Hello,

We lease bag-palletizing cells to packers of salt, feed and fertiliser. We need a four-axis palletizing robot with its own stand and a bag gripper. We would take 600 a year at about €45,000 each, without the control cabinet, which we supply. Units change site about once a year, and no crew is gentle with them.

The arm must carry 250 kg at the tool flange, gripper included, out to 3.15 m from its turning axis, since some customers fit heavier grippers of their own. It turns 180° each way at 95°/s, and the tool 300° each way at 240°/s. The tool always hangs level.

With your gripper it should stack 500 bags an hour, two shifts a day. Bags are woven, 25 kg, 540 x 320 x 122 mm, and must lie close together on the pallet. They arrive flat on cantilevered 60 mm rollers at 102 mm pitch, open at one side. If power or air fails, neither arm nor bag may drop.

A conveyor of empty pallets, 1,100 mm wide and 900 mm high, runs through beneath the robot. The stand, with the robot's base and cable entry, has 2,600 x 2,100 mm of floor. The whole unit may weigh 2,700 kg, for our lorry crane. It works indoors at 5 to 40 °C in salt dust. Any motor must be changeable on site without taking the arm apart.

Some customers have pedestals, so keep the usual foundation pattern: eight M24 on a 400 mm radius, at 37.5° and 50° either side of the long axis. The tool flange is ISO 9409-1-160-11-M12. Floors take M20 anchors. The cabinet gives 480 V motor power and 24 V; air is 6 bar.

We expect a maker with the trade's usual reach: machining, plastics moulding, foundries for iron and light metal, forging, sheet metal, extrusion, gear makers, welding and electronics assembly.

Regards,
Fleet engineering

---

**1. What 250 kg at 3.15 m asks of the axes**

I estimate 90 kg for the wrist, 140 for the upper arm, 190 for the lower arm and 80 for rods and link.

- Upper arm level: (250 + 90) x 9.81 x 1.35 = 4,500 N m, or about 4,600 with the arm's own overhang.
- Lower arm level: 560 x 9.81 x 1.28 + 190 x 9.81 x 0.64 = 8,200 N m.
- Waist at full reach: about 16 kN m of tilt and 4,200 kg m² of inertia.

**2. Level tool: rods, not a fifth motor**

A motor at the wrist would have to hold 250 x 9.81 x 0.26 = 640 N m at the end of the arm, with its own reducer and brake. A gantry would span over 6 m and could not change site each year. Two levelling rods in parallelograms do the job with no drive.

The upper loop's leg is 460 mm long and set at 40°, so it never comes closer than 20° to dead centre. There the payload puts 640 / (0.46 x sin 20°) = 4 kN on the rod. A 40 x 4 tube between pivots 1,350 mm apart buckles at about 84 kN.

**3. The elbow's drive stays at the shoulder**

Reducer and motor weigh about 100 kg. At the elbow they would add 1,260 N m to axis 2. Instead a 500 mm crank at the shoulder pulls a drive rod.

The price is a limit on folding: the parallelogram works between 20° and 160°. At 20°, links of 1,280 and 1,350 mm span 2,590 mm. With 300 mm at the shoulder and 260 at the wrist, that makes 3,150. The rod then pulls 4,600 / (0.5 x sin 20°) = 27 kN. It pulls beside the crank's web, so the 42 mm web runs straight from hub to horn.

**4. Springs take the load that the motor can't hold**

The motor gives 40 N m, the reducer 203:1. At 85% efficiency that is 6,900 N m, less than 8,200.

- A counterweight on a 0.5 m tail would need about 620 kg for the same help at 65° forward, and would take the unit to over 3,000 kg.
- A gas cylinder slowly loses pressure, and has to be checked and recharged.
- Two nested coil springs in one cylinder need neither.

With wires of 19 and 14 mm they give 33 N/mm, and pull 4.3 to 13.3 kN over the stroke. The worst remainder is near 65° forward: 7,430 less 10.1 kN x 0.273 m leaves 4,700 N m. They are wound in opposite hands, so that their coils cannot interlock.

**5. One motor for three axes**

Axes 1 to 3 share one motor, 1,800 a year. That volume pays for our own cast housing round a bought winding and magnet kit, which serves the price.

At 95°/s the shoulder motors turn at 3,210 rev/min, where 10 kW still gives 29.7 N m, or 5,100 N m at the arm. The 60 N m brake holds 60 x 203 = 12,200 N m, so the arm stays up even with broken springs.

Each motor sits outside on a spigot and four screws, and comes away with its pinion.

**6. A half turn each way, past a stop**

A rigid stop's own width would cost travel. The stop pin therefore stands in a tapered pocket and tips 20° either way when the turning lug pushes it. The waist stops at 182° each way.

**7. A stand that the conveyor runs through**

A solid pedestal would block the conveyor. A portal of square tube, 150 x 10 with cross beams of 120 x 10, leaves at least 1,250 mm between foot plates and 1,034 mm under the beams. The 32 mm top plate is faced after welding, because welding pulls it out of flat. Static tilt pulls with about 10 kN at most on any of the eight M24 screws.

**8. A fork that slides out from under the bag**

Suction leaks through woven cloth and lets go when air fails. Swinging claws need room beside the bag. Six 16 mm tines pass between the rollers, and at rest the bag stays on them without air.

- With a press plate's 480 N on top of a bag that lies centred on the fork, one tine carries 121 N at 195 mm: 24 N m, or 59 MPa in the bar.
- The fork draws back 330 mm, which brings its tips flush with a fixed stripper plate.
- The press plate holds the bag down. At a friction of 0.4 the tines drag with (245 + 480) x 0.4 = 290 N; the 40 mm cylinder pushes 750 N.
- At 95°/s and full reach the bag, its middle 235 mm beyond the flange's axis, pulls outward with 25 x 1.66² x 3.385 = 233 N, and unpressed it grips with only 245 x 0.4 = 98 N. The plate must therefore press on when power or air fails: the valves keep their position without power, and a check valve keeps the air in.

The bag drops by a tine's thickness, and the fork needs free room behind it. Rows must therefore be laid with that side open.

**9. Cast links, for the price**

Welded box arms need bent plates, turned hubs and stress relief before boring, and those hours recur 600 times a year. A pattern is paid for once. Base, frame, arms, crank, drive rod, link and wrist are therefore sand-cast in ductile iron, with both arms hollow.

**10. Cables through three kinds of motion**

Through the waist go only fine-stranded single cores, thin pairs and the air hose, loose in two braids inside a fixed sleeve. What the wrist and the gripper need then runs inside both arms. At the tool, a loop of conduit on a mast pays out through a guide as axis 4 turns.

**Making**

- Castings: 1.5° draft on most faces and 3 mm stock on main seats; bearing seats are machined after casting.
- Pivot pins, journals and shafts: turned from 42CrMo4, with ground seats.
- Portal: sawn tube and cut plate in S235, welded and painted.
- Fork: laser-cut 304 sheet and bent bar, TIG-welded. Stainless, because it meets salt and bag.
- Gripper beams: slotted aluminium profile, so units can be shifted along them.
- Bought: reducers, bearings, seals, motor kits, brakes, resolvers, cylinders, valves, guideways and connectors.

**Assembly and service**

1. Weld the portal. On the bench, bolt the waist reducer with its ring and frame to the base.
2. Set them on the portal, on a round and a diamond pin, and fit the waist motor.
3. Hoist lower arm and crank between the cheeks, push both reducers in from outside, and add covers and motors.
4. Fit the upper arm, drive rod, wrist, elbow link and levelling rods.
5. Fit the balancer. Two jacking screws hold its springs compressed while it goes on or off.
6. Draw in the harness, then fit gripper, boards and guard.

For a motor change on axis 2 or 3, prop the arm first, since the brake leaves with the motor, and drain the gear case. If the prop is forgotten or slips, the arm falls. Before release each of these axes therefore still needs a lock to the frame, without which its motor can't be unscrewed, sized for 8,200 N m on axis 2 and 4,600 on axis 3. It must hold at any angle, since a seized motor can't be driven to a pin hole. At the hub's 180 mm radius, 8,200 N m is 46 kN, and at a friction of 0.15 a plain clamp would have to press with 300 kN. A grip that can do this, its seat between arm and cheek, and the way it bars the motor's screws have still to be worked out; the model has neither lock.

**Check against the brief**

- 250 kg: to be tested. The motors hold it, with 4,700 of 6,900 N m on axis 2 and 4,600 of 6,900 on axis 3; the fatigue of castings, balancer springs, portal welds and tine welds is open, and must be worked out for two shifts a day before release.
- 3.15 m: met, with no reserve.
- 95 and 240°/s: the gearing allows them; under load to be tested.
- 180° each way: met, 182°. Tool 300° each way: the hose loop is to be tested, and only the controller limits this axis.
- Level tool: met by the rods.
- 500 bags an hour: 7.2 s each; I estimate 6 s, to be tested.
- Bags close together: the fork is no wider than the bag, if that lies centred on it; to be tested on a pallet. The model has the bag 62 mm off, where the fork stands out by as much. The roller table therefore needs a stop that centres each bag, which the buyer has still to be asked for.
- Roller table: met; a 16 mm tine in a 42 mm gap.
- Power or air failure: brakes hold the arm, the tines carry the bag and the press plate keeps it there; to be tested at full speed.
- Conveyor 1,100 x 900: met, 1,250 x 1,034.
- Floor 2,600 x 2,100: met, 2,255 x 1,850 with the cable guard.
- 2,700 kg: not shown yet. The arm comes to 1,740 kg, the portal to 665 and the gripper to about 50. With a bag, expect about 2,480, and oil and cables on top. The 220 kg left is under a tenth, so these and the castings' tolerance must be added up, and the first unit weighed.
- Salt dust and 5 to 40 °C: to be tested. The gripper's steel rails and blackened parts are its weak spots, and 304 can pit under damp salt: rails and blackened parts need a corrosion-resistant coat, and the fork, stripper plate and press plate 316.
- Motor change: missed on axes 2 and 3, where the arm can fall if its prop fails; met by layout on axes 1 and 4.
- Foundation, flange, anchors, 480 V, 24 V and 6 bar: met, with eight M24 on a 400 mm radius at 37.5° and 50°, eleven M12 on a 160 mm circle, 22 mm anchor holes, and motors, brakes and cylinders rated for these supplies. The anchors' pull in an emergency stop has still to be worked out.
- Yearly moves by rough crews: not shown. Each cheek has a pocket for a lifting hook; its strength under the whole unit, and how that hangs, have to be calculated.
- €45,000: not costed. Castings, the shared motor and stock tube serve it; the parts list has yet to be priced.

design.py (build123d, millimetres) builds the pieces and their assembly, and ends with product, the parts list, where each made piece names the folder of its shop programs. Part 1 of 5:

FILE: design.py
"""Four-axis palletizer, 250 kg at 3.15 m, on a welded portal, with a sliding-fork bag gripper.

Every link is drawn with X forward or along it, Y to the robot's left and Z up.
"""

import math
from contextlib import contextmanager
from functools import cache
from types import SimpleNamespace as Sizes

from build123d import *


# ---------------------------------------------------------------- axes
AXIS_1, AXIS_2, AXIS_3, AXIS_4 = 30, 27.5, 42, -47
RANGE_1, RANGE_2, RANGE_3, RANGE_4 = (-180, 180), (-42, 85), (-20, 120), (-300, 300)
SHOULDER_X, SHOULDER_Z = 300, 814.5
LOWER_ARM, UPPER_ARM, CRANK = 1280, 1350, 500
TOOL_X, TOOL_Z = 260, -247
REAR_LEG, REAR_LEG_ANGLE = 430, 158  # lower levelling loop
FRONT_LEG, FRONT_LEG_ANGLE = 460, 40  # upper levelling loop
BALANCER_LEG, BALANCER_LEG_ANGLE = 285, 86

# ---------------------------------------------------------------- shop standards
DRAFT, STOCK, LEAD_IN, EDGE_BREAK = 1.5, 3, 0.8, 0.3
PRESS, SHRINK, SEAT, BALL_SEAT = 0.06, 0.04, 0.02, 0.012  # tight on the diameter: pins; bearing cups and rotor sleeves; ground seats of roller and of ball bearings
SLIP, PILOT, EASY = 0.04, 0.1, 0.2  # play, off the shaft: in a bored hole; milled pilots; large spigots
CORD, GLAND = 2.5, (3.4, 2)  # O-rings, and the width and depth of their grooves: squeezed by 20%
KEYS = {8: (7, 4), 5: (5, 3), 2: (2, 1.2)}  # DIN 6885 A by width: height, and depth in the shaft
PITCH = {3: 0.5, 4: 0.7, 5: 0.8, 6: 1, 8: 1.25, 10: 1.5, 12: 1.75, 16: 2, 20: 2.5, 24: 3}
CLEARANCE = {3: 3.4, 4: 4.5, 5: 5.5, 6: 6.6, 8: 9, 10: 11, 12: 13.5, 16: 17.5, 20: 22, 24: 26}
CAP_HEAD = {3: (5.5, 2.5), 4: (7, 3), 5: (8.5, 4), 6: (10, 5), 8: (13, 6), 10: (16, 8), 12: (18, 10), 16: (24, 14), 20: (30, 17), 24: (36, 19)}

# ---------------------------------------------------------------- portal
PORTAL_H = 1200
LEG_X, LEG_Y = (-1385, 385), 775
TUBE, CROSS_TUBE, TUBE_WALL, TUBE_R = 150, 120, 10, 15  # square tube to EN 10210
FOOT, FOOT_T, FOOT_HOLES, LEG_CAP_T = 300, 20, 230, 6
BEAM_TOP = PORTAL_H - 10
TOP_PLATE, TOP_PLATE_T, TOP_PLATE_HOLE = (850, 840), 32, 500
CROSS_X = (LEG_X[0], -370, LEG_X[1])
LEG_L, BEAM_L, CROSS_L = BEAM_TOP - LEG_CAP_T - FOOT_T, LEG_X[1] - LEG_X[0] - TUBE, 2 * LEG_Y - TUBE

# ---------------------------------------------------------------- base and waist
BASE_HALF, BASE_RIM, BASE_PAD, BASE_TOP, BASE_REAR, BASE_WALL_TOP = 380, 80, 112, 235, -470, 216
BASE_BOLT_R, BASE_BOLT_ANGLES, BASE_BOLT_Z = 400, (37.5, 50), 82
BASE_DOWEL_X, BASE_RELIEF, NECK_T, TUNNEL_FLOOR, TUNNEL_ROOF, BRIDGE_T, DRAIN_R = 385, 2, 30, 34, 130, 20, 87.5
BLOCK_TOP, POST_ANGLE, POST_NOSE = 141, 112.5, 24
POST_SEAT, BOSS_SEAT = (32, 32), (16, 5)
STOP_PIN = [(30, -20), (49, 75), (28, 243), (54, 287), (47, 298)]  # half width and height from its screw: heel, shoulder, neck, head
STOP_PIN_Y, STOP_PIN_Z, STOP_PIN_T, STOP_TILT, STOP_SCREW_Y = 340, 68, 25, 20, 372
STOP_HOLES = [(-22, 86), (-4, 42)]
STOP_FOOT, STOP_SLOT, STOP_LUG = 35, 26.5, (70, 358)
GUARD_T, GUARD_SIDE, GUARD_HOLE = 6, [(-415, 25), (-653, 25), (-720, 204), (-415, 204)], (-605, 98, 12)
PLATE_Z, PLATE_SIZE, PLATE_T = 82, (350, 144), 3  # connector plate
SOCKET_Y = {"power": 55, "link": -35, "customer": -75, "air": -115}
FRAME_Z, DECK_Z, GEAR_ROOM_Z = 385, 465, 440
RING_Z, RING_R, RING_BOLT_R, RING_BOLTS, RING_FLANGE, RING_SPIGOT = 295, 292, 277, 24, 20, 520
WAIST = Sizes(bore=120, output=340, spigot=200, case=424, flange=490, flange_z=97, flange_t=30, length=165, case_r=228, case_n=16, out_r=120, out_n=12, wheel_z=(170, 195), ratio=180)
SLEEVE_D, SLEEVE_WALL, SLEEVE_FLANGE, SLEEVE_BOLT_R = 110, 4, (150, 6), 67
SLEEVE_L, SLEEVE_BUSH = DECK_Z - BASE_TOP + NECK_T, (96, SLEEVE_D - 2 * SLEEVE_WALL, 16)

# ---------------------------------------------------------------- frame and shoulder
CHEEK_IN, CHEEK_OUT, CHEEK_R, HORN_Y = 205, 300, 258, (-222, -288)
WAIST_MOTOR_R, WAIST_MOTOR_ANGLE = 215, 122
HUB_Y, MOTOR_Y = 180, 345
SHOULDER = Sizes(output=302, spigot=120, seal=280, case=340, flange=390, flange_z=70, flange_t=25, length=108, case_r=183, case_n=24,
                 out_r=120, out_angles=range(30, 91, 12), out_bolt=16, planet_r=76, planet_z=(111, 127), ratio=203)
COVER_R, COVER_T, COVER_SPIGOT, COVER_BOLT_R, COVER_BOLTS = 221, 18, 398, 209, 16
PLUG_R, PLUG_Z, FILL_ANGLE, DRAIN_ANGLE = 160, 36, 145, -90
LUG_R, LUG_Y, LUG_OUT, ARM_LUG, CRANK_LUG = 238, 168, 194, (-30, 0), (95, 120)  # damper lugs: angles from the link's X
FRONT_STOP, REAR_STOP, STOP_Y = (-52, -31.5), (138.5, 155), 146
DAMPER, CRANK_STOP_AT = (50, 44, 20), (3, -160, 548)
FOLD = 70.5  # axes 2 and 3 differ by this when an eye of the drive rod meets its damper on the lower arm
ZERO_PIN, ARM_ZERO, CRANK_ZERO = 8, (255, 68), (245, 107.5)  # a gauge pin through cheek and lug sets the axis to zero: its radius and angle in the frame
CHEEK_HOLES, BLOCK_HOLES = [(265, 565), (343, 565)], [(20, 625, 288), (68, 678, 282)]
BOX_X, BOX_Z, BOX_SIZE, BOX_BACK = -85, 560, (270, 190), -190  # board room
BOX_COVER_T, GASKET_T, GASKET_WASHER, SPACER_L = 3, 2, (6.4, 12, 1.6), 12
MEASURING_BOARD, MEASURING_AT, BRAKE_BOARD, BRAKE_AT, BOARD_T = (200, 84), (0, -26), (200, 44), (0, 44), 1.6
CELL_AT, CELL_HOLES = (-66, 27), 16.95  # the BX0123 holder of a CR123A cell
BUTTON_X, BUTTON_GUARD_T = (-78, -39, -13, 13, 39), 8  # enable, and one for each brake
ENTRY_HOLES = {3: (42, 7.6), 4: (21, 7.6), 1: (0, 7.6), 2: (-21, 7.6), "link": (-44, 10)}  # x and diameter for each cable of the board room
OVAL, OVAL_AT, CABLE_OVAL_AT, BOX_OVAL_AT = (124, 52), (275, 464), (290, 525), (-110, 520)

# ---------------------------------------------------------------- arms: rows are x, half width, z from, z to, corner radius
LOWER_ROWS = [(0, 126, -172, 90, 36), (120, 130, -208, 52, 42), (300, 130, -212, 26, 44), (620, 124, -181, 22, 44), (930, 114, -149, 25, 42),
              (1040, 119, -138, 32, 38), (1160, 135, -118, 50, 28), (1280, 137, -84, 72, 20), (1322, 137, -64, 60, 18), (1346, 137, -40, 39, 16), (1356, 137, -21, 21, 14)]
LOWER_ROOM = [(80, 84, -186, 42, 30), (190, 114, -198, 26, 32), (320, 118, -199, 13, 32), (620, 112, -169, 10, 32), (930, 102, -137, 13, 30), (1040, 98, -126, 19, 28), (1160, 82, -103, 30, 24)]
FOOT_R, FOOT_GAP, FOOT_RIGHT, FORK_GAP, FORK_Y, HUB_T = 180, 90, -130, 92, 140, 30
UPPER_ROWS = [(-325, 75, 95, 160, 16), (-238, 75, 80, 257, 18), (-170, 75, 75, 310, 18), (-95, 75, 72, 328, 18), (60, 75, 72, 314, 18), (300, 75, 76, 286, 18),
              (420, 75, 84, 271, 18), (700, 75, 56, 227, 18), (1010, 75, 12, 172, 18), (1200, 71, -19, 120, 18), (1345, 66, -44, 56, 18)]
UPPER_ROOM = [(-440, 44, 30, 76, 12), (-320, 62, 24, 148, 12), (-238, 65, 20, 242, 12), (-165, 65, 22, 299, 12), (-90, 65, 66, 317, 12), (60, 65, 80, 303, 12), (300, 65, 87, 275, 12),
              (420, 65, 95, 260, 12), (700, 65, 67, 216, 12), (1010, 65, 23, 161, 12), (1200, 60, -8, 109, 12), (1265, 52, -18, 82, 12)]
UPPER_HUB_Y, UPPER_TIP_Y, UPPER_BOSS_Y = 84, 70, 78
WINDOWS, WINDOW_W = [((632, 143), (452, 176)), ((182, 201), (-4, 226))], 58
UPPER_BOSSES = {1: [(1206, 63), (710, 160), (700, 100)], -1: [(1145, 66), (1145, 30)]}  # left and right
LOW_BOSS = (1196, 6)
TAIL_BOSSES = [(-137, 118), (-337, 125)]
CRANK_IN, CRANK_R, CRANK_BEND = -135, 195, (-360, -65)
EAR_GAP, EAR_Y, ROD_EYE_Y, ROD_EYE_R = 46, 82, 42, 60
LINK_Y, LINK_HUB, LINK_HUB_R, LINK_BEARINGS = -255, (-165, -315), 64, (-177, -262)
UPPER_ROD_Y, LOWER_ROD_Y, BALANCER_Y = -188, -360, 262
JOURNAL_D, JOURNAL_IN, JOURNAL_THREAD, JOURNAL_SPIGOT = 75, 50, 18, (50, 2)
TIE_ROD, TIE_SEAT, THRUST_WASHER = 350, (46, 281), (21, 42, 8)

# ---------------------------------------------------------------- bearings and seals: bore, outside, width
CRANK_BEARING, ELBOW_BEARING, WRIST_BEARING = (240, 300, 28), (60, 95, 23), (50, 80, 20)
ROD_BEARING, EYE_BEARING = (50, 90, 23), (30, 62, 20)
EYE_SEAL, ROD_SEAL, SLEEVE_SEAL, ROD_WIPER = (40, 52, 7), (60, 80, 8), (110, 140, 12), (40, 52, 7)
ELBOW_SEAL, LINK_SEAL = (75, 95, 10), (70, 95, 10)
EYE_NUT, LINK_NUT, JOURNAL_NUT = (30, 44, 10.9), (60, 84, 17.5), (75, 98, 14)  # GUK 6, GUK 12 and KMK 15

# ---------------------------------------------------------------- overhung pivots: z from the boss's face
EYE_R, EYE_W, EYE_MID, EYE_SHANK, EYE_SOCKET = 45, 44, 26, (48, 98), 80
PIN_D, PIN_DEPTH, PIN_COLLAR, PIN_END, PIN_SCREW_Z = 32, 18, (48, 4), 48, 36
EYE_CAP, EYE_CAP_BOSS = (68, 4), (44, 8)
ROD_D, ROD_WALL = 40, 4
FORK_PIN_D = 60

# ---------------------------------------------------------------- balancer: z from the upper eye toward the lower
CAN_D, CAN_WALL, CAN_FROM, CAN_TO, CAN_THREAD, LID_T = 203, 5, 65, 735, 195, 24
HEAD_SPIGOT, HEAD_EYE, JACK_AT = 9, (-46, 12), (55, 45)
PISTON_Z, PISTON_T, PISTON_SEAT, PISTON_BAND = 108, 18, 36, (189.6, 192.6, 9.5)
SPRING_STEP, SPRING_HUB = (146, 8), (110, 20)  # diameter and height: the step centres the outer spring and carries the inner one, which the hub centres
SPRINGS = {"Outer spring": Sizes(wire=19, outside=186, coils=13, free=765, seat=0), "Inner spring": Sizes(wire=14, outside=140, coils=17, free=700, seat=SPRING_STEP[1])}
SPRING_ROOM = CAN_TO - LID_T - PISTON_Z - PISTON_T
GUIDE_BUSH, LID_NOSE, ROD_GUARD = (40, 46, 60), (62, 34), (76, 50, 252)
ROD_PLAY = 0.14  # the bush closes by 0.05 as it is pressed in
ROD_THREAD = (20, 40)  # for the piston's screw

# ---------------------------------------------------------------- wrist
WRIST_GAP, WRIST_Y, HORN_IN = 78, 135, -128
WRIST_SHOULDER = UPPER_TIP_Y - ROD_SEAL[2] - 1  # the outer face of each bearing, behind its seal
BOWL_R, BOWL_Z, WRIST_MOTOR_Z = 128, -185, -105
WRIST = Sizes(output=160, spigot=60, case=190, flange=222, flange_z=19, flange_t=18, length=68, case_r=103, case_n=12,
              out_r=62, out_angles=(40, 60, 80), out_bolt=10, planet_r=42, planet_z=(72, 84), ratio=81)
DISC_T, DISC_D, FLANGE_D, FLANGE_BOLT_R, FLANGE_PILOT = 25, 244, 200, 80, 100  # ISO 9409-1-160-11-M12
MAST_T, MAST_BOLTS, HORN_BOSSES = 8, [(303, 262), (333, 262)], [(318, 160), (318, 212)]
MAST_CLAMPS = [(312, 545, 90), (445, 686, -12), (490, 738, 76)]  # x, z and the hose's slope; the last, on the far face, only guides it

# ---------------------------------------------------------------- servo motors: z from the flange's face to the rear
MAIN_MOTOR = Sizes(name="Main", half=90, flat=46, notch=58, flange=18, bolt_r=100, bolt=12, spigot=130, wall=21, joint=147, shield=169, end=234, lid=6,
                   stator=(112, 160, 24, 128), shrink=0.16, front=(40, 80, 18), rear=(30, 62, 16), seal=(38, 55, 7), tail=(25, 17), brake=(116, 35), brake_bolt=6, resolver=(52, 16),
                   tie=(79, 36), tie_bolt=6, lead_r=68, bush=(12, 14, 30), pinion=(50, 28, 55, 60), pinion_bolt=8, key=8, key_lengths=(40, 32), socket_x=20, power="Motor power socket", earth=(-39, -56))
WRIST_MOTOR = Sizes(name="Wrist", half=60, flat=31, notch=38, flange=12, bolt_r=66, bolt=8, spigot=95, wall=22, joint=100, shield=117, end=176, lid=4,
                    stator=(68, 98, 33, 83), shrink=0.1, front=(25, 52, 15), rear=(20, 42, 12), seal=(24, 35, 7), tail=(15, 12), brake=(72, 26), brake_bolt=4, resolver=(37, 16),
                    tie=(52, 23), tie_bolt=4, lead_r=42, bush=(7.5, 9, 25), pinion=(30, 15, 42, 47), pinion_bolt=5, key=5, key_lengths=(28, 20), socket_x=15, power="Motor socket", earth=(-14, -58))
MOTOR_DRAFT, TERMINAL_BOX, TERMINAL_COVER = 1, (76, 42), (64, 42, 2)
WINDING_HEAD, SHAFT_SHOULDER, WAVE_ROOM, ROTOR_WASHER, RESOLVER_KEY = 9, -8, 2, (6.6, 22, 2), (2, 10)
MOTOR_SOCKETS = {"Motor power socket": (23, 20, 28, 32), "Motor socket": (17, 16, 26, 28)}  # M23 and M17: thread, hole, square flange, screw circle

# ---------------------------------------------------------------- gripper: z from the tool flange, Y along the beams
ADAPTER, PILOT_DEPTH = (330, 260, 20), 8
BEAM, BEAM_X, GRIP_BEAM_L = (40, 80), 145, 810  # slot 8 profile
BEAM_Z = -ADAPTER[2] - BEAM[1]
RAIL, RAIL_Y, RAIL_HOLES = (23, 22, 460), -175, range(-219, 202, 60)  # size 25 profile rail
CARRIAGE, CARRIAGE_H, CARRIAGE_HOLES = (48, 104), 40, (35, 50)
FORK_PLATE, FORK_AT, FORK_STROKE = (540, 120, 8), -5, 330
FORK_TOP = BEAM_Z - CARRIAGE_H - FORK_PLATE[2]
FORK_WALL_Y, FORK_WALL_H, FORK_SHEET = 48, 280, 4
FORK_WINDOW, FORK_WINDOW_ROWS, FORK_NOTCH = (82, 58), (-56, -158), (120, 70)
TINES, TINE_PITCH, TINE_D, TINE_Z, TINE_BEND, TINE_UP, TINE_TIP = 6, 102, 16, -444, 32, 75, 400
DECK, DECK_Y = (330, 340, 10), 235
GUIDE, GUIDE_T, GUIDE_Y = (300, 310, 45), 4, 169  # the stripper
FORK_CYLINDER, FORK_CYLINDER_Y, FORK_LUG_Y = (54, 435), -20, -52
PRESS_CYLINDER, PRESS_STROKE, PRESS_OUT, PRESS_PLATE = (120, 54, 136), 100, 50, (380, 200, 6)
VALVE_Y, JUNCTION_Y, BRACKET, BRACKET_Y, RAIL_STOP_H = 120, 110, (40, 28, 5), -114, 12
BAG = (540, 320, 122)

# ---------------------------------------------------------------- cable clamps: bore, height of the bore, screw pitch
CLAMPS = {"Base clamp": (22, 30, 46), "Front clamp": (21, 30, 40), "Bundle clamp": (15, 30, 40), "Arm clamp": (18, 30, 40), "Pair clamp": (13, 16, 28),
          "Hose clamp": (34, 21, 48), "Hose guide": (40, 24, 54), "Hose holder": (34, 30, 44)}
CLAMP_W = 24


# ================================================================ places
WAYS = {"+X": (1, 0, 0), "-X": (-1, 0, 0), "+Y": (0, 1, 0), "-Y": (0, -1, 0), "+Z": (0, 0, 1), "-Z": (0, 0, -1)}
SIDES = {1: "+Y", -1: "-Y"}
HERE, FLIP = Location(), Rot(180, 0, 0)
ON, UNDER = (Align.CENTER, Align.CENTER, Align.MIN), (Align.CENTER, Align.CENTER, Align.MAX)


def polar(r, angle):
    return r * math.cos(math.radians(angle)), r * math.sin(math.radians(angle))


def lean(height, draft=DRAFT):
    return abs(height) * math.tan(math.radians(draft))


def at(x, y, z, out="+Z"):
    """A place on a face, with its own Z pointing out of that face."""
    return Plane((x, y, z), x_dir=(0, 1, 0) if "X" in out else (1, 0, 0), z_dir=WAYS[out]).location


def beside(point, y, side=None):
    """The place at a point (x, z) of the side view, facing left or right."""
    return at(point[0], y, point[1], SIDES[side or (1 if y > 0 else -1)])


def up(places, z):
    return [p * Pos(0, 0, z) for p in places]


def ring(place, r, count, start=0):
    return [place * Rot(0, 0, start + 360 * k / count) * Pos(r, 0, 0) for k in range(count)]


def grid(place, dx, dy):
    return [place * Pos(x, y, 0) for x in sorted({-dx / 2, dx / 2}) for y in sorted({-dy / 2, dy / 2})]


REAR_PIN, FRONT_PIN, BALANCER_PIN = polar(REAR_LEG, REAR_LEG_ANGLE), polar(FRONT_LEG, FRONT_LEG_ANGLE), polar(BALANCER_LEG, BALANCER_LEG_ANGLE)
ELBOW_AT = polar(LOWER_ARM, 90 - AXIS_2)
BALANCER_L = math.dist(ELBOW_AT, BALANCER_PIN)


def on_frame(point):
    """A point given from the shoulder's axis, in the frame's side view."""
    return SHOULDER_X + point[0], SHOULDER_Z + point[1]


# ================================================================ sketches and features
def rounded(corners):
    """The corner circles of a polygon (x, y, radius) that runs anticlockwise."""
    circles = []
    for before, (x, y, r), after in zip(corners[-1:] + corners[:-1], corners, corners[1:] + corners[:1]):
        a, b = (Vector(p[0] - x, p[1] - y).normalized() for p in (before, after))
        centre = Vector(x, y) + (a + b).normalized() * (r / math.sin(math.acos(a.dot(b)) / 2))
        circles.append((centre.X, centre.Y, r if b.cross(a).Z > 0 else -r))
    return circles


def oblong(x0, x1, y0, y1, r):
    return rounded([(x0, y0, r), (x1, y0, r), (x1, y1, r), (x0, y1, r)])


def oval(centre, length, width):
    return [(centre[0] + s * (length - width) / 2, centre[1], width / 2) for s in (-1, 1)]


def sector(angles, r0, r1, centre=(0, 0)):
    corners = [polar(r0, angles[0]), polar(r1, angles[0]), polar(r1, angles[1]), polar(r0, angles[1])]
    return rounded([(centre[0] + x, centre[1] + y, 9) for x, y in corners])


def belt(circles, inset=0):
    """The sketch inside a belt laid anticlockwise round circles (x, y, radius); a negative radius is a hollow."""
    circles = [(Vector(x, y), r - inset) for x, y, r in circles]
    if len(circles) == 1:
        return Face(Wire.make_circle(circles[0][1], Plane(circles[0][0], x_dir=(-1, 0, 0), z_dir=(0, 0, 1))))
    spans, edges = [], []
    for (a, ra), (b, rb) in zip(circles, circles[1:] + circles[:1]):
        angle = math.atan2((b - a).Y, (b - a).X) - math.acos((ra - rb) / (b - a).length)
        normal = Vector(math.cos(angle), math.sin(angle))
        spans.append((a + normal * ra, b + normal * rb))
    for (start, end), (onward, _) in zip(spans, spans[1:] + spans[:1]):
        edges.append(Edge.make_line(start, end))
        if (onward - end).length > 1e-6:
            edges.append(Edge.make_tangent_arc(end, end - start, onward))
    return Face(Wire(edges))


def stepped(circles, levels, place=HERE, edge=0, both=False):
    """A solid through one outline at levels (height, inset), with the last rim rounded, or both."""
    solid = Solid.make_loft([Pos(0, 0, z) * belt(circles, inset).outer_wire() for z, inset in levels], ruled=True)
    if edge:
        rims = [levels[-1][0]] + [levels[0][0]] * both
        solid = solid.fillet(edge, [e for e in solid.edges() if any(abs((e @ 0.2).Z - z) + abs((e @ 0.7).Z - z) < 1e-4 for z in rims)])
    return place * solid


def mound(circles, z0, z1, edge=0, draft=DRAFT, place=HERE):
    """A plan outline drawn from z0 to z1, with draft."""
    return stepped(circles, [(z0, 0), (z1, lean(z1 - z0, draft))], place, edge)


def slab(circles, y0, y1, edge=0, draft=DRAFT):
    """A side outline drawn from y0 to y1, with draft."""
    return mound(circles, -y0, -y1, edge, draft, Plane.XZ.location)


def twin(circles, half, edge=0, y=0, draft=DRAFT):
    """A side outline drawn to both sides of its parting at y."""
    return stepped(circles, [(-half, lean(half, draft)), (0, 0), (half, lean(half, draft))], at(0, y, 0, "-Y"), edge, both=True)


def flowing(rows, count=20):
    """A limb lofted along X through rows; its parting ridge lies at y = 0."""
    steps = [math.dist(a[:4], b[:4]) ** 0.7 for a, b in zip(rows, rows[1:])]
    rates = [[(v - u) / h for u, v in zip(a, b)] for a, b, h in zip(rows, rows[1:], steps)]
    slopes = [rates[0], *([2 * p * q / (p + q) if p * q > 0 else 0 for p, q in zip(a, b)] for a, b in zip(rates, rates[1:])), rates[-1]]
    sections = []
    for i in range(count):
        s, k = i * sum(steps) / (count - 1), 0
        while k < len(steps) - 1 and s > steps[k]:
            s, k = s - steps[k], k + 1
        t, h = s / steps[k], steps[k]
        x, w, z0, z1, r = ((1 + 2 * t) * (1 - t) ** 2 * a + t * (1 - t) ** 2 * h * p + t * t * (3 - 2 * t) * b + t * t * (t - 1) * h * q
                           for a, b, p, q in zip(rows[k], rows[k + 1], slopes[k], slopes[k + 1]))
        crown = lean(w, 2.5)
        corners = [(0, z0, 0), (w, z0 + crown, r), (w, z1 - crown, r), (0, z1, 0), (-w, z1 - crown, r), (-w, z0 + crown, r)]
        sections.append(Plane.YZ.offset(x) * belt(rounded(corners)).outer_wire())
    return Solid.make_loft(sections)


def half_section(profile):
    """The sketch of a round piece from points (diameter, z); a third number chamfers that corner."""
    points, corners = [Vector(p[0] / 2, 0, p[1]) for p in profile], []
    for k, p in enumerate(points):
        near = (points[k - 1], points[(k + 1) % len(points)])
        corners += [p + (q - p).normalized() * profile[k][2] for q in near] if len(profile[k]) > 2 else [p]
    return Face(Wire.make_polygon(corners))


def spun(profile, place=HERE):
    return place * Solid.revolve(half_section(profile), 360, Axis.Z)


def plug(place, d, z0, z1):
    return spun([(0, z0), (d, z0), (d, z1), (0, z1)], place)


HOLE_SETS = []


@contextmanager
def hole_set():
    """The holes and spot faces that are drawn inside are cut as one feature."""
    HOLE_SETS.append([])
    yield
    add(HOLE_SETS.pop(), mode=Mode.SUBTRACT)


def bored(places, *steps, lead=LEAD_IN, above=0):
    """Stepped holes (diameter, depth) under each place, with a lead-in at the mouth."""
    mouth = steps[0][0] + 2 * lead
    profile, top = [(0, above), (mouth, above)] + [(mouth, 0)] * bool(above and lead) + [(steps[0][0], -lead)] * bool(lead), None
    for d, depth in steps:
        profile += [(d, top)] * (top is not None) + [(d, -depth)]
        top = -depth
    tool = spun(profile + [(0, top)])
    if HOLE_SETS:
        HOLE_SETS[-1] += [p * tool for p in places]
    else:
        add([p * tool for p in places], mode=Mode.SUBTRACT)


def drilled(places, d, depth, above=0):
    bored(places, (d, depth), lead=0, above=above)


def tapped(places, d, depth, above=0):
    """Blind threads, with the tap drill three pitches deeper."""
    bored(places, (d, depth), (d - PITCH[d], depth + 3 * PITCH[d]), lead=0, above=above)


def gland(d, z):
    """The points of a face groove above z, for an O-ring of that outside diameter."""
    return [(d - 2 * GLAND[0], z), (d - 2 * GLAND[0], z + GLAND[1]), (d, z + GLAND[1]), (d, z)]


def faced(places, d, stock=STOCK + 1):
    drilled(up(places, stock), d, stock)


def pin_seats(places, face):
    """A pivot pin's spigot is pressed in, and its screw draws the collar onto the face."""
    faced(places, face)
    bored(places, (PIN_D, PIN_DEPTH + 1))
    tapped(up(places, -PIN_DEPTH - 1), 12, 20)


def cast(bodies, rooms):
    """A raw casting: its bodies joined, less what the cores keep free."""
    with BuildPart() as casting:
        add(bodies)
        add(rooms, mode=Mode.SUBTRACT)
    return casting.part


def lug_face(angle, way, side, root):
    """The middle of a damper's seat: the drafted flank of a lug that is drawn from y = root."""
    x, z = polar(LUG_R, angle)
    normal = Vector(-z, 0, x).normalized() * way
    centre = Vector(x, side * LUG_Y, z) - normal * lean(LUG_Y - abs(root))
    return Plane(centre, x_dir=(x, 0, z), z_dir=normal + Vector(0, side * lean(1), 0)).location


def clamp_holes(kind, place):
    return grid(place, 0, CLAMPS[kind][2])


# ================================================================ portal
BASE_BOLTS = [Pos(*polar(BASE_BOLT_R, s * a + turn), 0) for turn in (0, 180) for s in (1, -1) for a in BASE_BOLT_ANGLES]
BASE_DOWELS = grid(HERE, 2 * BASE_DOWEL_X, 0)


def square_tube(size, length):
    with BuildPart() as tube:
        with BuildSketch():
            RectangleRounded(size, size, TUBE_R)
            RectangleRounded(size - 2 * TUBE_WALL, size - 2 * TUBE_WALL, TUBE_R - TUBE_WALL, mode=Mode.SUBTRACT)
        extrude(amount=length)
    return tube.part


def make_portal_leg():
    return square_tube(TUBE, LEG_L)


def make_portal_beam():
    return square_tube(TUBE, BEAM_L)


def make_cross_beam():
    return square_tube(CROSS_TUBE, CROSS_L)


def make_foot_plate():
    with BuildPart() as plate:
        with BuildSketch():
            RectangleRounded(FOOT, FOOT, 15)
            with GridLocations(FOOT_HOLES, FOOT_HOLES, 2, 2):
                Circle(CLEARANCE[20] / 2, mode=Mode.SUBTRACT)  # floor anchors; the feet are levelled on shims and grouted
        extrude(amount=FOOT_T)
    return plate.part


def make_leg_cap():
    with BuildPart() as cap:
        with BuildSketch():
            RectangleRounded(TUBE - 4, TUBE - 4, TUBE_R)
            Circle(4, mode=Mode.SUBTRACT)  # vent for welding
        extrude(amount=LEG_CAP_T)
    return cap.part


def make_top_plate():
    """Faced and drilled after it is welded to its two cross beams."""
    with BuildPart() as plate:
        with BuildSketch():
            RectangleRounded(*TOP_PLATE, 30)
            Circle(TOP_PLATE_HOLE / 2, mode=Mode.SUBTRACT)
        extrude(amount=-TOP_PLATE_T)
        drilled(BASE_BOLTS, 24, TOP_PLATE_T)
        bored(BASE_DOWELS, (16, TOP_PLATE_T))
    return plate.part


# ================================================================ base and waist
NECK_UNDER = at(0, 0, BASE_TOP - NECK_T, "-Z")
PLATE_SEAT = at(BASE_REAR, 0, PLATE_Z, "-X")
PLATE_BOLTS = grid(HERE, PLATE_SIZE[0] - 24, PLATE_SIZE[1] - 20) + grid(HERE, 0, PLATE_SIZE[1] - 20)
GUARD_BOLTS = [Pos(-442, y, BASE_WALL_TOP) for y in (-300, -100, 100, 300)]
BASE_CLAMP = Pos(-238, 0, TUNNEL_FLOOR)
EARTH_THREAD = at(-300, 110, TUNNEL_ROOF, "-Z")
WAIST_DRAIN = NECK_UNDER * Pos(DRAIN_R, 0, 0)
STOP_SCREW = beside((0, STOP_PIN_Z), STOP_SCREW_Y)
STOP_THREADS = [beside(p, BASE_HALF) for p in STOP_HOLES]
POST_AT = polar(RING_BOLT_R, POST_ANGLE)
POST = Pos(*POST_AT, BLOCK_TOP)


def stop_pocket():
    """At either end of its tilt the stop pin lies with one flank on a slope, and with its foot on the upright wall across."""
    heel, shoulder = (Vector(p).rotate(Axis.Z, -STOP_TILT) for p in STOP_PIN[:2])
    wall, flank = Vector(STOP_PIN[0]).rotate(Axis.Z, STOP_TILT).X, shoulder - heel
    side = [Vector(wall, -100), heel + flank * ((wall - heel.X) / flank.X), shoulder + flank * 0.3]
    corners = [(s * p.X, STOP_PIN_Z + p.Y, 0) for s in SIDES for p in side[::s]]
    return slab(corners, STOP_PIN_Y - STOP_SLOT / 2, STOP_PIN_Y + STOP_SLOT / 2, draft=0)


@cache
def base_bodies():
    plan = rounded([(-410, -BASE_HALF, 20), (250, -BASE_HALF, 150), (385, -290, 110), (438, 0, 900), (385, 290, 110), (250, BASE_HALF, 150), (-410, BASE_HALF, 20)])
    neck = spun([(0, 60), (720, 60), (720, BASE_RIM - 2), (430, 136), (346, 200), (344, BASE_TOP + STOCK), (0, BASE_TOP + STOCK)], Rot(0, 0, 180))
    neck = neck.fillet(50, [e for e in neck.edges().filter_by(GeomType.CIRCLE) if 130 < e.center().Z < 210])
    pads = [mound([(p.position.X, p.position.Y, 40) for p in BASE_BOLTS[k:k + 2]], 50, BASE_PAD, 8, draft=4) for k in range(0, 8, 2)]
    pin_block = mound(oblong(-106, 106, 230, BASE_HALF - 1, 16), BASE_RELIEF, BLOCK_TOP, 6, draft=1)
    post_boss = mound([(*POST_AT, 38)], 60, BLOCK_TOP)
    tunnel = mound(oblong(BASE_REAR + 10, -120, -172, 172, 25), BASE_RELIEF, 150, 18)
    wall = mound(oblong(BASE_REAR + 1.5, -405, -368, 368, 12), BASE_RELIEF, BASE_WALL_TOP + STOCK, draft=1)
    seat = mound(oblong(BASE_REAR - 5.5, BASE_REAR + 25, -184, 184, 6), BASE_RELIEF, 160, draft=1)
    eye = rounded([(-404, 60, 3), (-328, 60, 3), (-332, 214, 33), (-402, 214, 33)])
    eyes = [twin(eye, 15, y=s * (BASE_HALF - 19)) for s in SIDES]
    rib = mound(oval((300, 0), 220, 26), 60, 100, 5)
    feet = [[(p.position.X, p.position.Y, 24) for p in BASE_BOLTS[k:k + 2]] for k in range(0, 8, 2)] + [[(s * BASE_DOWEL_X, 0, 18)] for s in SIDES]
    return [mound(plan, BASE_RELIEF, BASE_RIM, 14), *[mound(f, BASE_RELIEF, -STOCK) for f in feet], neck, *pads, pin_block, post_boss, tunnel, wall, seat, *eyes, rib]


@cache
def base_rooms():
    roof = BASE_TOP - NECK_T - STOCK
    bell = spun([(0, -60), (660, -60), (664, -STOCK), (664, 62), (408, 118), (304, 186), (300, roof), (SLEEVE_D - 6, roof), (SLEEVE_D - 10, 290), (0, 290)], Rot(0, 0, 180))
    bridge = Solid.make_box(170, 90, BRIDGE_T, Plane((-360, -45, TUNNEL_FLOOR - BRIDGE_T)))  # carries the harness clamp
    tunnel = mound(oblong(-150, 150, PLATE_Z - TUNNEL_ROOF, PLATE_Z - TUNNEL_FLOOR, 18), -330, 50, draft=0, place=PLATE_SEAT)
    pockets = [mound(oblong(s * 270 - 78, s * 270 + 78, -108, 55, 18), -42, 50, draft=0, place=PLATE_SEAT) for s in SIDES]
    eyes = [plug(beside((-368, 182), s * BASE_HALF), 34, -45, 10) for s in SIDES]
    corners = [[(-410, 195, 12), (-312, 195, 12), (-90, 356, 12), (-410, 356, 12)], [(120, 340, 8), (290, 215, 200), (354, 30, 10), (408, 30, 10), (362, 280, 90), (245, 356, 120), (120, 356, 6)]]
    ribs = [mound([(p.position.X, p.position.Y, 25) for p in BASE_BOLTS[k:k + 2]], 60, -40) for k in range(0, 8, 2)]
    hollows = [s for c in corners for s in mound(rounded(c), -30, 56, 5).cut(*ribs).solids() if s.volume > 1e5]  # under the corners
    stop = [stop_pocket(), plug(STOP_SCREW, 28, 0, 20), mound(oblong(-60, 72, 215, 308, 15), 40, 118, 8), mound(oblong(-28, 28, 290, 335, 4), 40, 76)]
    return [bell - bridge, tunnel, *pockets, *eyes, *hollows, *[h.mirror(Plane.XZ) for h in hollows], *stop]


def make_base():
    with BuildPart() as base:
        add(cast(base_bodies(), base_rooms()))
        split(bisect_by=Plane.XY)
        split(bisect_by=Plane.YZ.offset(BASE_REAR))
        faced([Pos(0, 0, BASE_TOP)], 360)
        with Locations((BASE_REAR, 0, BASE_WALL_TOP)):
            Box(160, 2 * BASE_HALF, 10, align=ON, mode=Mode.SUBTRACT)
        with hole_set():
            faced([NECK_UNDER], 284)
            bored([Pos(0, 0, BASE_TOP)], (WAIST.spigot, 8), (SLEEVE_D, NECK_T))
            drilled([NECK_UNDER], SLEEVE_D + 7, GLAND[1])
            drilled([WAIST_DRAIN], 16, NECK_T)
            drilled(ring(NECK_UNDER, WAIST.out_r, WAIST.out_n), CLEARANCE[16], NECK_T)
            tapped(ring(NECK_UNDER, SLEEVE_BOLT_R, 4, 45), 6, 13)
            bored(up(BASE_BOLTS, BASE_PAD), (48, BASE_PAD - BASE_BOLT_Z), (CLEARANCE[24], BASE_PAD), lead=0)
            bored([p * FLIP for p in BASE_DOWELS], (16, 26))
            bored([POST], POST_SEAT)
            tapped(GUARD_BOLTS, 8, 18)
            tapped([PLATE_SEAT * p for p in PLATE_BOLTS], 6, 16)
            drilled(clamp_holes("Base clamp", BASE_CLAMP), CLEARANCE[6], TUNNEL_FLOOR)
            tapped([EARTH_THREAD], 6, 11)
            drilled([STOP_SCREW], 12, 20)
            tapped(STOP_THREADS, 8, 15)
    return base.part


def make_stop_pin():
    """The waist ring's lug tips it over, so that the waist turns 182 degrees each way before it stops."""
    heel, height = STOP_PIN[0]
    side = [(heel - lean(STOP_FOOT, STOP_TILT), height - STOP_FOOT), *STOP_PIN]
    corners = [(s * u, v, r) for s in SIDES for (u, v), r in list(zip(side, (5, 5, 30, 30, 4, 4)))[::s]]
    with BuildPart() as pin:
        extrude(belt(rounded(corners)), STOP_PIN_T, dir=(0, 0, 1))
        drilled([FLIP], CLEARANCE[12], STOP_PIN_T)
    return pin.part


def make_calibration_post():
    """With the waist at -7.5 degrees the calibration boss stands in line with it, and a split gauge closes on both noses."""
    d, depth = POST_SEAT[0] + PRESS, POST_SEAT[1] - 3
    with BuildPart() as post:
        revolve(half_section([(0, -depth), (d, -depth, 1), (d, 0), (45, 0), (45, 100, 6), (POST_NOSE, 100), (POST_NOSE, 118, 3), (0, 118)]), Axis.Z)
    return post.part


def make_calibration_boss():
    d, depth = BOSS_SEAT[0] - SEAT, BOSS_SEAT[1] - 1
    with BuildPart() as boss:
        revolve(half_section([(CLEARANCE[8], -depth), (d, -depth, 0.5), (d, 0), (34, 0, 1), (34, 20, 4), (POST_NOSE, 20), (POST_NOSE, 32, 1), (15, 32), (15, 18), (CLEARANCE[8], 18)]), Axis.Z)
    return boss.part


def make_cable_guard():
    top, (front, low), (rear, knee) = BASE_WALL_TOP + GUARD_T, GUARD_SIDE[0], GUARD_SIDE[2]
    with BuildPart() as guard:
        with BuildSketch(Plane.YZ.offset(rear)):
            RectangleRounded(2 * BASE_HALF, 2 * top, 2.5 * GUARD_T)
            RectangleRounded(2 * (BASE_HALF - GUARD_T), 2 * BASE_WALL_TOP, 1.5 * GUARD_T, mode=Mode.SUBTRACT)
        extrude(amount=front - rear)
        with BuildSketch(Plane.XZ):
            Polygon((front, top), (rear, top), (rear, knee), GUARD_SIDE[1], (front, low), align=None)
            with Locations(GUARD_HOLE[:2]):
                Circle(GUARD_HOLE[2] / 2, mode=Mode.SUBTRACT)
        extrude(amount=BASE_HALF, both=True, mode=Mode.INTERSECT)
        drilled(up(GUARD_BOLTS, GUARD_T), CLEARANCE[8], GUARD_T)
    return guard.part


POWER_SOCKET_BOLTS = grid(HERE, 103, 32)  # Han 16 B bulkhead housing


def make_connector_plate():
    with BuildPart() as plate:
        with BuildSketch():
            RectangleRounded(*PLATE_SIZE, 8)
            with Locations((SOCKET_Y["power"], 0)):
                RectangleRounded(86, 36, 3, mode=Mode.SUBTRACT)
                with Locations(POWER_SOCKET_BOLTS):
                    Circle(CLEARANCE[4] / 2, mode=Mode.SUBTRACT)
            with Locations([(SOCKET_Y[n], 0) for n in ("link", "customer", "air")]):
                Circle(10.2, mode=Mode.SUBTRACT)
            with Locations(PLATE_BOLTS):
                Circle(CLEARANCE[6] / 2, mode=Mode.SUBTRACT)
        extrude(amount=PLATE_T)
    return plate.part


def make_cable_sleeve():
    (flange, t), bore, length = SLEEVE_FLANGE, SLEEVE_D - 2 * SLEEVE_WALL, SLEEVE_L
    with BuildPart() as sleeve:
        revolve(half_section([(bore, t, 2), (flange, t, 0.5), (flange, 0), (SLEEVE_D - PILOT, 0), (SLEEVE_D - PILOT, -length, 1), (bore, -length, 2)]), Axis.Z)
        drilled(ring(Pos(0, 0, t), SLEEVE_BOLT_R, 4, 45), CLEARANCE[6], t)
    return sleeve.part


RING_SEAT = Pos(0, 0, BASE_TOP + WAIST.flange_z)
RING_SCREWS = ring(at(0, 0, FRAME_Z - RING_FLANGE, "-Z"), RING_BOLT_R, RING_BOLTS, 7.5)
RING_STOP_THREADS = [Rot(0, 0, 360 * k / RING_BOLTS - 90) * at(RING_R - 1, 0, 335, "+X") for k in range(1, RING_BOLTS)]  # for blocks that shorten the travel
CALIBRATION_BOSS = at(*polar(RING_BOLT_R, 120), RING_Z, "-Z")


@cache
def waist_ring_bodies():
    top = FRAME_Z + 6 + STOCK
    flute = mound([(0, 0, 14), (30, 0, 24)], RING_Z - 5, FRAME_Z - RING_FLANGE - 2)
    width, reach = STOP_LUG
    lug = mound(oblong(-width / 2, width / 2, -reach, -RING_R - 2, 5), top, RING_Z + 8, 3)
    root = mound(oblong(-21, 21, -RING_R - 30, 20 - RING_R, 5), top, RING_Z + 4)
    return [mound([(0, 0, RING_R + 1)], top, RING_Z, 4).cut(*[p * flute for p in ring(HERE, RING_BOLT_R, RING_BOLTS, 7.5)]), lug, root]


@cache
def waist_ring_rooms():
    seat, bore, room = RING_SEAT.position.Z + STOCK, WAIST.case - 2 * STOCK, WAIST.flange - 4
    return [spun([(0, RING_Z - 1), (bore + 14, RING_Z - 1), (bore + 12, RING_Z + 3), (bore, RING_Z + 3), (bore - 2, seat), (room - 4, seat), (room, FRAME_Z + 10), (0, FRAME_Z + 10)])]


def make_waist_ring():
    with BuildPart() as housing:
        add(cast(waist_ring_bodies(), waist_ring_rooms()))
        spigot, top = RING_SPIGOT - EASY, FRAME_Z + 6
        revolve(half_section([(0, top), (spigot, top, LEAD_IN), (spigot, FRAME_Z), (760, FRAME_Z), (760, top + 9), (0, top + 9)]), Axis.Z, mode=Mode.SUBTRACT)
        with hole_set():
            bored([Pos(0, 0, top)], (WAIST.flange + 2, top - RING_SEAT.position.Z), (WAIST.case, top - RING_Z))
            tapped(ring(RING_SEAT, WAIST.case_r, WAIST.case_n), 12, 23)
            drilled([CALIBRATION_BOSS], *BOSS_SEAT)
            tapped([CALIBRATION_BOSS], 8, 20)
            faced(RING_SCREWS, 22)
            drilled(RING_SCREWS, CLEARANCE[12], RING_FLANGE)
            tapped(RING_STOP_THREADS, 12, 18, above=3)
    return housing.part


# ================================================================ frame
SHOULDER_AT = (SHOULDER_X, SHOULDER_Z)
FRAME_UNDER = at(0, 0, FRAME_Z, "-Z")
WAIST_MOTOR_SEAT = Pos(*polar(WAIST_MOTOR_R, WAIST_MOTOR_ANGLE), DECK_Z) * Rot(0, 0, -90)
BOX_SEAT = beside((BOX_X, BOX_Z), -CHEEK_OUT)
BOX_BOLTS = grid(HERE, BOX_SIZE[0] - 26, BOX_SIZE[1] - 26) + grid(HERE, 0, BOX_SIZE[1] - 24)
WAIST_FILLER = Pos(-165, -135, DECK_Z - STOCK - 2)
FRAME_CLAMPS = {"front": ("Front clamp", Pos(150, 0, DECK_Z + 14)), "rear": ("Bundle clamp", Pos(-150, 0, DECK_Z + 14)),
                "side": ("Pair clamp", beside((40, 500), 282))}
FRAME_EARTH = FRAME_CLAMPS["rear"][1] * Pos(0, -50, 0)
FRAME_ZEROS = [beside(on_frame(polar(*ARM_ZERO)), 220), beside(on_frame(polar(*CRANK_ZERO)), -290)]
FRAME_THREADS = [beside(p, CHEEK_OUT - STOCK) for p in CHEEK_HOLES] + [beside(p, y) for *p, y in BLOCK_HOLES]  # for the user's equipment


def motor_bolts(m, place=HERE):
    return ring(place, m.bolt_r, 4, 45)


def motor_pad(m, place):
    """The room that is milled free for a motor's flange."""
    half = m.half + 8
    return mound(oblong(-half, half, -half, half, 20), 0, 60, draft=0, place=place)


def balancer_ledge():
    """What the left cheek leaves free under the balancer's rod."""
    return slab(rounded([(*on_frame(p), 5) for p in ((-110, 252), (290, 182), (290, 330), (-110, 330))]), 320, 190, draft=0)

@cache
def frame_bodies():
    skin, under = CHEEK_OUT - STOCK, FRAME_Z - STOCK
    cheek = [(*SHOULDER_AT, CHEEK_R), (140, 330, 45), (385, 330, 45)]
    above = Solid.make_box(1400, 900, 900, Plane((-600, -450, FRAME_Z + 2)))
    bodies = []
    for s in SIDES:
        side = stepped(cheek, [(-s * CHEEK_IN, 0), (-s * 255, 1.5), (-s * skin, 34)], Plane.XZ.location)
        side = side.fillet(14, [e for e in side.edges() if abs((e @ 0.2).Y - (e @ 0.7).Y) < 1e-4 and abs(e.center().Y) > 250]) & above
        side = side.fillet(10, side.edges().group_by(Axis.Z)[0])
        bodies += [side - balancer_ledge() if s > 0 else side, slab([(*SHOULDER_AT, COVER_R + 1)], s * 280, s * (CHEEK_OUT + STOCK)), slab(sector(FRONT_STOP, 202, 266, SHOULDER_AT), s * 215, s * STOP_Y, draft=0)]
    sill = rounded([(340, FRAME_Z + 2, 5), (441, FRAME_Z + 2, 14), (461, DECK_Z - STOCK, 12), (340, DECK_Z - STOCK, 5)])
    plan = rounded([(-225, -skin + 6, 15), (380, -skin + 6, 15), (380, skin - 6, 15), (-225, skin - 6, 15), (-225, 205, 30), (-345, 0, 280), (-225, -205, 30)])
    bodies += [stepped(plan, [(FRAME_Z + 2, 0), (DECK_Z - STOCK, 0)], edge=8, both=True), slab(sill, -240, 240, draft=0), plug(HERE, 2 * RING_R - 4, under, FRAME_Z + 10)]
    bodies += [slab(oblong(-222, 165, 400, 456, 10), 270, CHEEK_OUT + 6, 4)]  # pad for the fork-lift set
    bodies += [slab(oblong(-12, 160, 440, 692, 14), CHEEK_IN, 282, 8), slab(oblong(8, 78, 540, 668, 8), 275, 288, 3)]
    horn = on_frame(REAR_PIN)
    bodies += [slab([(horn[0], horn[1] + 8, 56), (-40, 800, -70), (200, 800, 120), (SHOULDER_X, SHOULDER_Z + 60, 190)], *HORN_Y, 14)]
    bodies += [slab([(*horn, 41)], -270, LOWER_ROD_Y + EYE_MID - STOCK)]
    eye = on_frame(BALANCER_PIN)
    bodies += [slab([(*eye, 44), (eye[0] - 75, 1030, 12), (eye[0] + 34, 1020, 12)], 197, BALANCER_Y - EYE_MID - 2, 5), slab([(*eye, 34)], 220, BALANCER_Y - EYE_MID + STOCK)]
    x, y, z = FRAME_ZEROS[0].position
    bodies += [slab([(x, z, 16), (x - 60, z - 26, 12), (x + 18, z - 36, 12)], 199, y), slab([(*on_frame(polar(*CRANK_ZERO)), 15)], -230, FRAME_ZEROS[1].position.Y)]
    bodies += [slab(sector(REAR_STOP, 202, 266, SHOULDER_AT), 215, STOP_Y, draft=0)]
    bodies += [slab(oblong(BOX_X - BOX_SIZE[0] / 2, BOX_X + BOX_SIZE[0] / 2, BOX_Z - BOX_SIZE[1] / 2 - 10, BOX_Z + BOX_SIZE[1] / 2, 14), BOX_BACK, -CHEEK_OUT - STOCK, draft=1)]
    x, y, z = CRANK_STOP_AT
    bodies += [mound(oblong(x - 30, x + 30, y - 40, y + 26, 8), DECK_Z - 10, z, draft=0)]
    bodies += [mound(oblong(-92, 92, -92, 92, 12), -10, STOCK, draft=0, place=WAIST_MOTOR_SEAT), plug(HERE, 170, DECK_Z - 10, DECK_Z)]
    bodies += [mound(oblong(-16, 16, right, 34, 6), -24, 0, draft=0, place=FRAME_CLAMPS[k][1]) for k, right in (("front", -34), ("rear", -62))]
    return bodies


@cache
def frame_rooms():
    bosses = [plug(p, 30, -32, 0) for p in motor_bolts(MAIN_MOTOR, WAIST_MOTOR_SEAT)]  # they keep the motor's threads out of the oil
    rooms = [spun([(0, 330), (490, 330), (486, GEAR_ROOM_Z, 6), (SLEEVE_D + 6, GEAR_ROOM_Z), (SLEEVE_D + 6, 480), (0, 480)]).cut(*bosses), plug(WAIST_MOTOR_SEAT, 72, -35, 10)]
    for s in SIDES:
        seat = HUB_Y + SHOULDER.flange_z + STOCK - CHEEK_OUT
        bore, mouth = SHOULDER.case - 2 * STOCK, SHOULDER.flange + 2 - 2 * STOCK
        rooms += [spun([(0, -110), (bore, -110), (bore, seat), (mouth, seat), (mouth, 4), (mouth - 4, 50), (0, 50)], beside(SHOULDER_AT, s * CHEEK_OUT))]
        rooms += [slab(rounded([(130, 476, 20), (425, 476, 20), (447, 566, 30), (130, 566, 30)]), s * 195, s * 262, 12), slab([(420, 535, 20), (457, 577, 20)], s * 200, s * 254, 8)]
        sling = Pos(SHOULDER_X, s * 274, SHOULDER_Z) * Rot(0, -180 / COVER_BOLTS, 0) * Pos(CHEEK_R - 16, 0, 0) * Rot(0, 0, s * 35) * at(0, 0, 0, "+X")
        rooms += [mound(oblong(-27, 27, -29, 29, 14), 20, -26, 6, place=sling)]  # pocket for the lifting hook
        y = lambda depth: s * (CHEEK_IN + depth)  # the cheeks are box sections, cored from their inner faces
        gallery = spun([(398, 20), (474, 20, 6), (468, 58, 8), (416, 58), (416, 42), (398, 32)], beside(SHOULDER_AT, y(0))) - plug(sling, 110, -90, 40)
        rooms += [gallery - Pos(0, 0, -16) * balancer_ledge() if s > 0 else gallery]
        rooms += [slab([(*on_frame(polar(217, a + k)), 16) for k in (-7, 7)], y(-4), y(28)) for a in (-17, 40, 118, 176, 210, 244, 286) + (66, 92, 147) * (s < 0)]
    rooms += [slab([(112, 560, 18), (112, 618, 18)], 4 - CHEEK_IN, -256, 8), slab([(*on_frame(REAR_PIN), 24)], -215, -276, 8), slab(oblong(8, 108, 478, 632, 18), CHEEK_IN - 4, 256, 8),
              slab(rounded([(-66, 942, 14), (32, 868, 14), (112, 1028, 14), (-52, 1016, 14)]), -215, -266, 8)]
    sump = [(-205, -255, 20), (405, -255, 20), (405, 255, 15), (362, 255, 12), (348, 220, 12), (200, 220, 15), (180, 261, 15), (-205, 261, 10)]
    rooms += [mound(rounded(sump), FRAME_Z + 36, GEAR_ROOM_Z).cut(*bosses)]
    w, h = BOX_SIZE[0] / 2 - 24, BOX_SIZE[1] / 2 - 23
    rooms += [mound(oblong(-w, w, -h, h, 10), 30, -(CHEEK_OUT + BOX_BACK) + 12, draft=0, place=BOX_SEAT)]
    rooms += [slab(oval(BOX_OVAL_AT, *OVAL), BOX_BACK + 8, BOX_BACK - 20, draft=0), slab(oval(CABLE_OVAL_AT, *OVAL), -240, -330, draft=0), slab(oval(OVAL_AT, *OVAL), 240, 330, draft=0)]
    return rooms


def make_frame():
    with BuildPart() as frame:
        add(cast(frame_bodies(), frame_rooms()))
        split(bisect_by=Plane.XY.offset(FRAME_Z))
        add(motor_pad(MAIN_MOTOR, WAIST_MOTOR_SEAT), mode=Mode.SUBTRACT)
        with Locations(BOX_SEAT):
            Box(BOX_SIZE[0] + 4, BOX_SIZE[1] + 30, 5, align=ON, mode=Mode.SUBTRACT)
        with hole_set():
            bored([FRAME_UNDER], (RING_SPIGOT, 8))
            tapped(up(RING_SCREWS, -RING_FLANGE), 12, 24)
            for s in SIDES:
                cheek = beside(SHOULDER_AT, s * CHEEK_OUT)
                depth = CHEEK_OUT - HUB_Y - SHOULDER.flange_z
                faced([cheek], 2 * COVER_R + 4)
                bored([cheek], (COVER_SPIGOT, 8), (SHOULDER.flange + 2, depth), (SHOULDER.case, CHEEK_OUT - CHEEK_IN))
                tapped(ring(cheek * Pos(0, 0, -depth), SHOULDER.case_r, SHOULDER.case_n), 12, 24)
                tapped(ring(cheek, COVER_BOLT_R, COVER_BOLTS), 10, 22)
            pin_seats([beside(on_frame(REAR_PIN), LOWER_ROD_Y + EYE_MID), beside(on_frame(BALANCER_PIN), BALANCER_Y - EYE_MID)], 90)
            for place in FRAME_ZEROS:
                bored([place], (ZERO_PIN, abs(place.position.Y) - CHEEK_IN + 8))
            bored([WAIST_MOTOR_SEAT], (MAIN_MOTOR.spigot, 8))
            tapped(motor_bolts(MAIN_MOTOR, WAIST_MOTOR_SEAT), 12, 20)
            faced([WAIST_FILLER], 26)
            drilled([WAIST_FILLER], 16, 22)
            bored([Pos(0, 0, DECK_Z)], SLEEVE_SEAL[1:])
            tapped([BOX_SEAT * p for p in BOX_BOLTS], 6, 14)
            tapped([beside((x, 430), CHEEK_OUT + 6) for x in (62, -195)], 20, 28)
            tapped(FRAME_THREADS, 10, 16)
            tapped([Pos(CRANK_STOP_AT)], 8, 16)
            tapped([FRAME_EARTH], 6, 11)
            for kind, place in FRAME_CLAMPS.values():
                tapped(clamp_holes(kind, place), 6, 15)
    return frame.part


COVER_PLUGS = [Pos(*polar(PLUG_R, a), PLUG_Z) for a in (FILL_ANGLE, DRAIN_ANGLE)]
COVER_H = MOTOR_Y - CHEEK_OUT


@cache
def gear_cover_bodies():
    d = 2 * COVER_R
    dome = spun([(0, -6 - STOCK), (d + 1, -6 - STOCK), (d - 1, COVER_T, 2), (382, COVER_T), (368, 29), (250, 36), (242, COVER_H + STOCK), (0, COVER_H + STOCK)])
    dome = dome.fillet(7, [e for e in dome.edges().filter_by(GeomType.CIRCLE) if 25 < e.center().Z < 40])
    return [dome, *[mound([(p.position.X, p.position.Y, 19)], 20, PLUG_Z + 2, draft=5) for p in COVER_PLUGS]]


@cache
def gear_cover_rooms():
    bosses = [mound([(0, 0, 16)], 30, 11, place=p) for p in motor_bolts(MAIN_MOTOR)]  # they keep the motor's threads out of the oil
    return [spun([(0, -10), (364, -10), (352, 16, 5), (76, 19), (72, 50), (0, 50)]).cut(*bosses)]


def make_gear_cover():
    with BuildPart() as cover:
        add(cast(gear_cover_bodies(), gear_cover_rooms()))
        spigot = COVER_SPIGOT - PILOT
        revolve(half_section([(0, -6), (spigot, -6, LEAD_IN), (spigot, 0), (460, 0), (460, -12), (0, -12)]), Axis.Z, mode=Mode.SUBTRACT)
        faced([Pos(0, 0, COVER_H)], 260)
        bored([Pos(0, 0, COVER_H)], (MAIN_MOTOR.spigot, 8))
        tapped(motor_bolts(MAIN_MOTOR, Pos(0, 0, COVER_H)), 12, 20)
        bored(ring(Pos(0, 0, COVER_T), COVER_BOLT_R, COVER_BOLTS), (18, 2), (CLEARANCE[10], COVER_T), lead=0)
        faced(COVER_PLUGS, 40)
        drilled(COVER_PLUGS, 16, 24)
    return cover.part


# ================================================================ arms
ARM_DAMPERS = [lug_face(ARM_LUG[0], -1, 1, 100), lug_face(ARM_LUG[1], 1, 1, 100)]
CRANK_DAMPER = lug_face(CRANK_LUG[0], -1, -1, CRANK_IN)
FOLD_X, FOLD_Z = polar(CRANK, 90 - FOLD)
FOLD_DAMPERS = [Pos(x, 0, FOLD_Z - ROD_EYE_R - DAMPER[2]) for x in (FOLD_X, LOWER_ARM - FOLD_X)]
ARM_ZERO_HOLE, CRANK_ZERO_HOLE = beside(polar(ARM_ZERO[0], ARM_ZERO[1] - 90), LUG_OUT), beside(polar(*CRANK_ZERO), -LUG_OUT)
LOWER_CLAMPS = [(at(x, 0, 3, "-Z"), 25) for x in (380, 900)]  # a seat inside, and the wall behind it
UPPER_CLAMPS = [(beside((355, 180), 61, -1) * Rot(0, 0, -5), UPPER_BOSS_Y - 61), (beside((1075, 74), 61, -1) * Rot(0, 0, -10), UPPER_BOSS_Y - 61)]


def output_bolts(gear, place=HERE):
    """Three groups of bolts, between the reducer's three spur wheels."""
    return [p for a in gear.out_angles for p in ring(place, gear.out_r, 3, a)]


def clamp_pad(place, z0, z1):
    return mound([(0, s * 20, 16) for s in (-1, 1)], z0, z1, place=place, draft=3)


def damper_stool(place):
    """An open trestle on the lower arm's back."""
    x, _, top = place.position
    window = rounded([(x - 40, 30, 8), (x + 40, 30, 8), (x + 24, top - 24, 8), (x - 24, top - 24, 8)])
    stool = twin(rounded([(x - 64, 14, 2), (x + 64, 14, 2), (x + 30, top, 6), (x - 30, top, 6)]), 24, draft=0)
    return stool.cut(*[slab(window, s * 26, 0) for s in SIDES])


@cache
def lower_arm_bodies():
    foot = [(0, 0, FOOT_R + 3)]
    barrel = stepped(foot, [(-HUB_Y - STOCK, lean(HUB_Y)), (0, 0), (-FOOT_RIGHT + STOCK, lean(FOOT_RIGHT))], Plane.XZ.location)
    return [flowing(LOWER_ROWS), barrel, slab(sector(ARM_LUG, 160, 284), 100, LUG_OUT, 4), twin([(LOWER_ARM, 0, 57)], FORK_Y + STOCK),
            *[clamp_pad(p, -12, -wall) for p, wall in LOWER_CLAMPS], *map(damper_stool, FOLD_DAMPERS)]


@cache
def lower_arm_rooms():
    room = flowing(LOWER_ROOM, 14).cut(*[clamp_pad(p, -20, 0) for p, _ in LOWER_CLAMPS])
    foot = twin(rounded([(-250, -280, 60), (112, -280, 60), (112, 40, 60), (260, 250, 60), (-250, 250, 60)]), FOOT_GAP, 45)
    fork = twin(rounded([(1135, -200, 30), (1420, -200, 30), (1420, 150, 30), (1080, 150, 30)]), FORK_GAP, 22)
    seats = spun([(0, HUB_T - HUB_Y), (196, HUB_T - HUB_Y), (208, HUB_T + 12 - HUB_Y), (248, HUB_T + 12 - HUB_Y, 6), (270, -60), (280, 60), (280, 135), (276, 175), (0, 175)], Plane.XZ.location)
    return [room, foot, fork, seats, plug(beside((LOWER_ARM, 0), 0, 1), JOURNAL_D - 2 * STOCK, -FORK_Y - STOCK, FORK_Y + STOCK)]


def make_lower_arm():
    hub, ear = beside((0, 0), HUB_Y), beside((0, 0), FOOT_RIGHT)
    with BuildPart() as arm:
        add(cast(lower_arm_bodies(), lower_arm_rooms()))
        with hole_set():
            faced([hub], 2 * FOOT_R + 4, 20)
            bored([hub], (SHOULDER.spigot, 7))
            tapped(output_bolts(SHOULDER, hub), 16, 25)
            bored([ear * Pos(0, 0, STOCK)], (CRANK_BEARING[1], CRANK_BEARING[2] + STOCK + 1))  # the outer ring floats: both reducers locate
            for s in SIDES:
                faced([beside((LOWER_ARM, 0), s * FORK_Y)], 112)
                bored([beside((LOWER_ARM, 0), s * FORK_Y)], (JOURNAL_D, 60))
            tapped(ARM_DAMPERS + FOLD_DAMPERS, 8, 16)
            bored([ARM_ZERO_HOLE], (ZERO_PIN, 20))
            for place, wall in LOWER_CLAMPS:
                drilled(clamp_holes("Arm clamp", place), CLEARANCE[6], wall)
    return arm.part


CRANK_NOSE = FOOT_RIGHT + CRANK_BEARING[2]
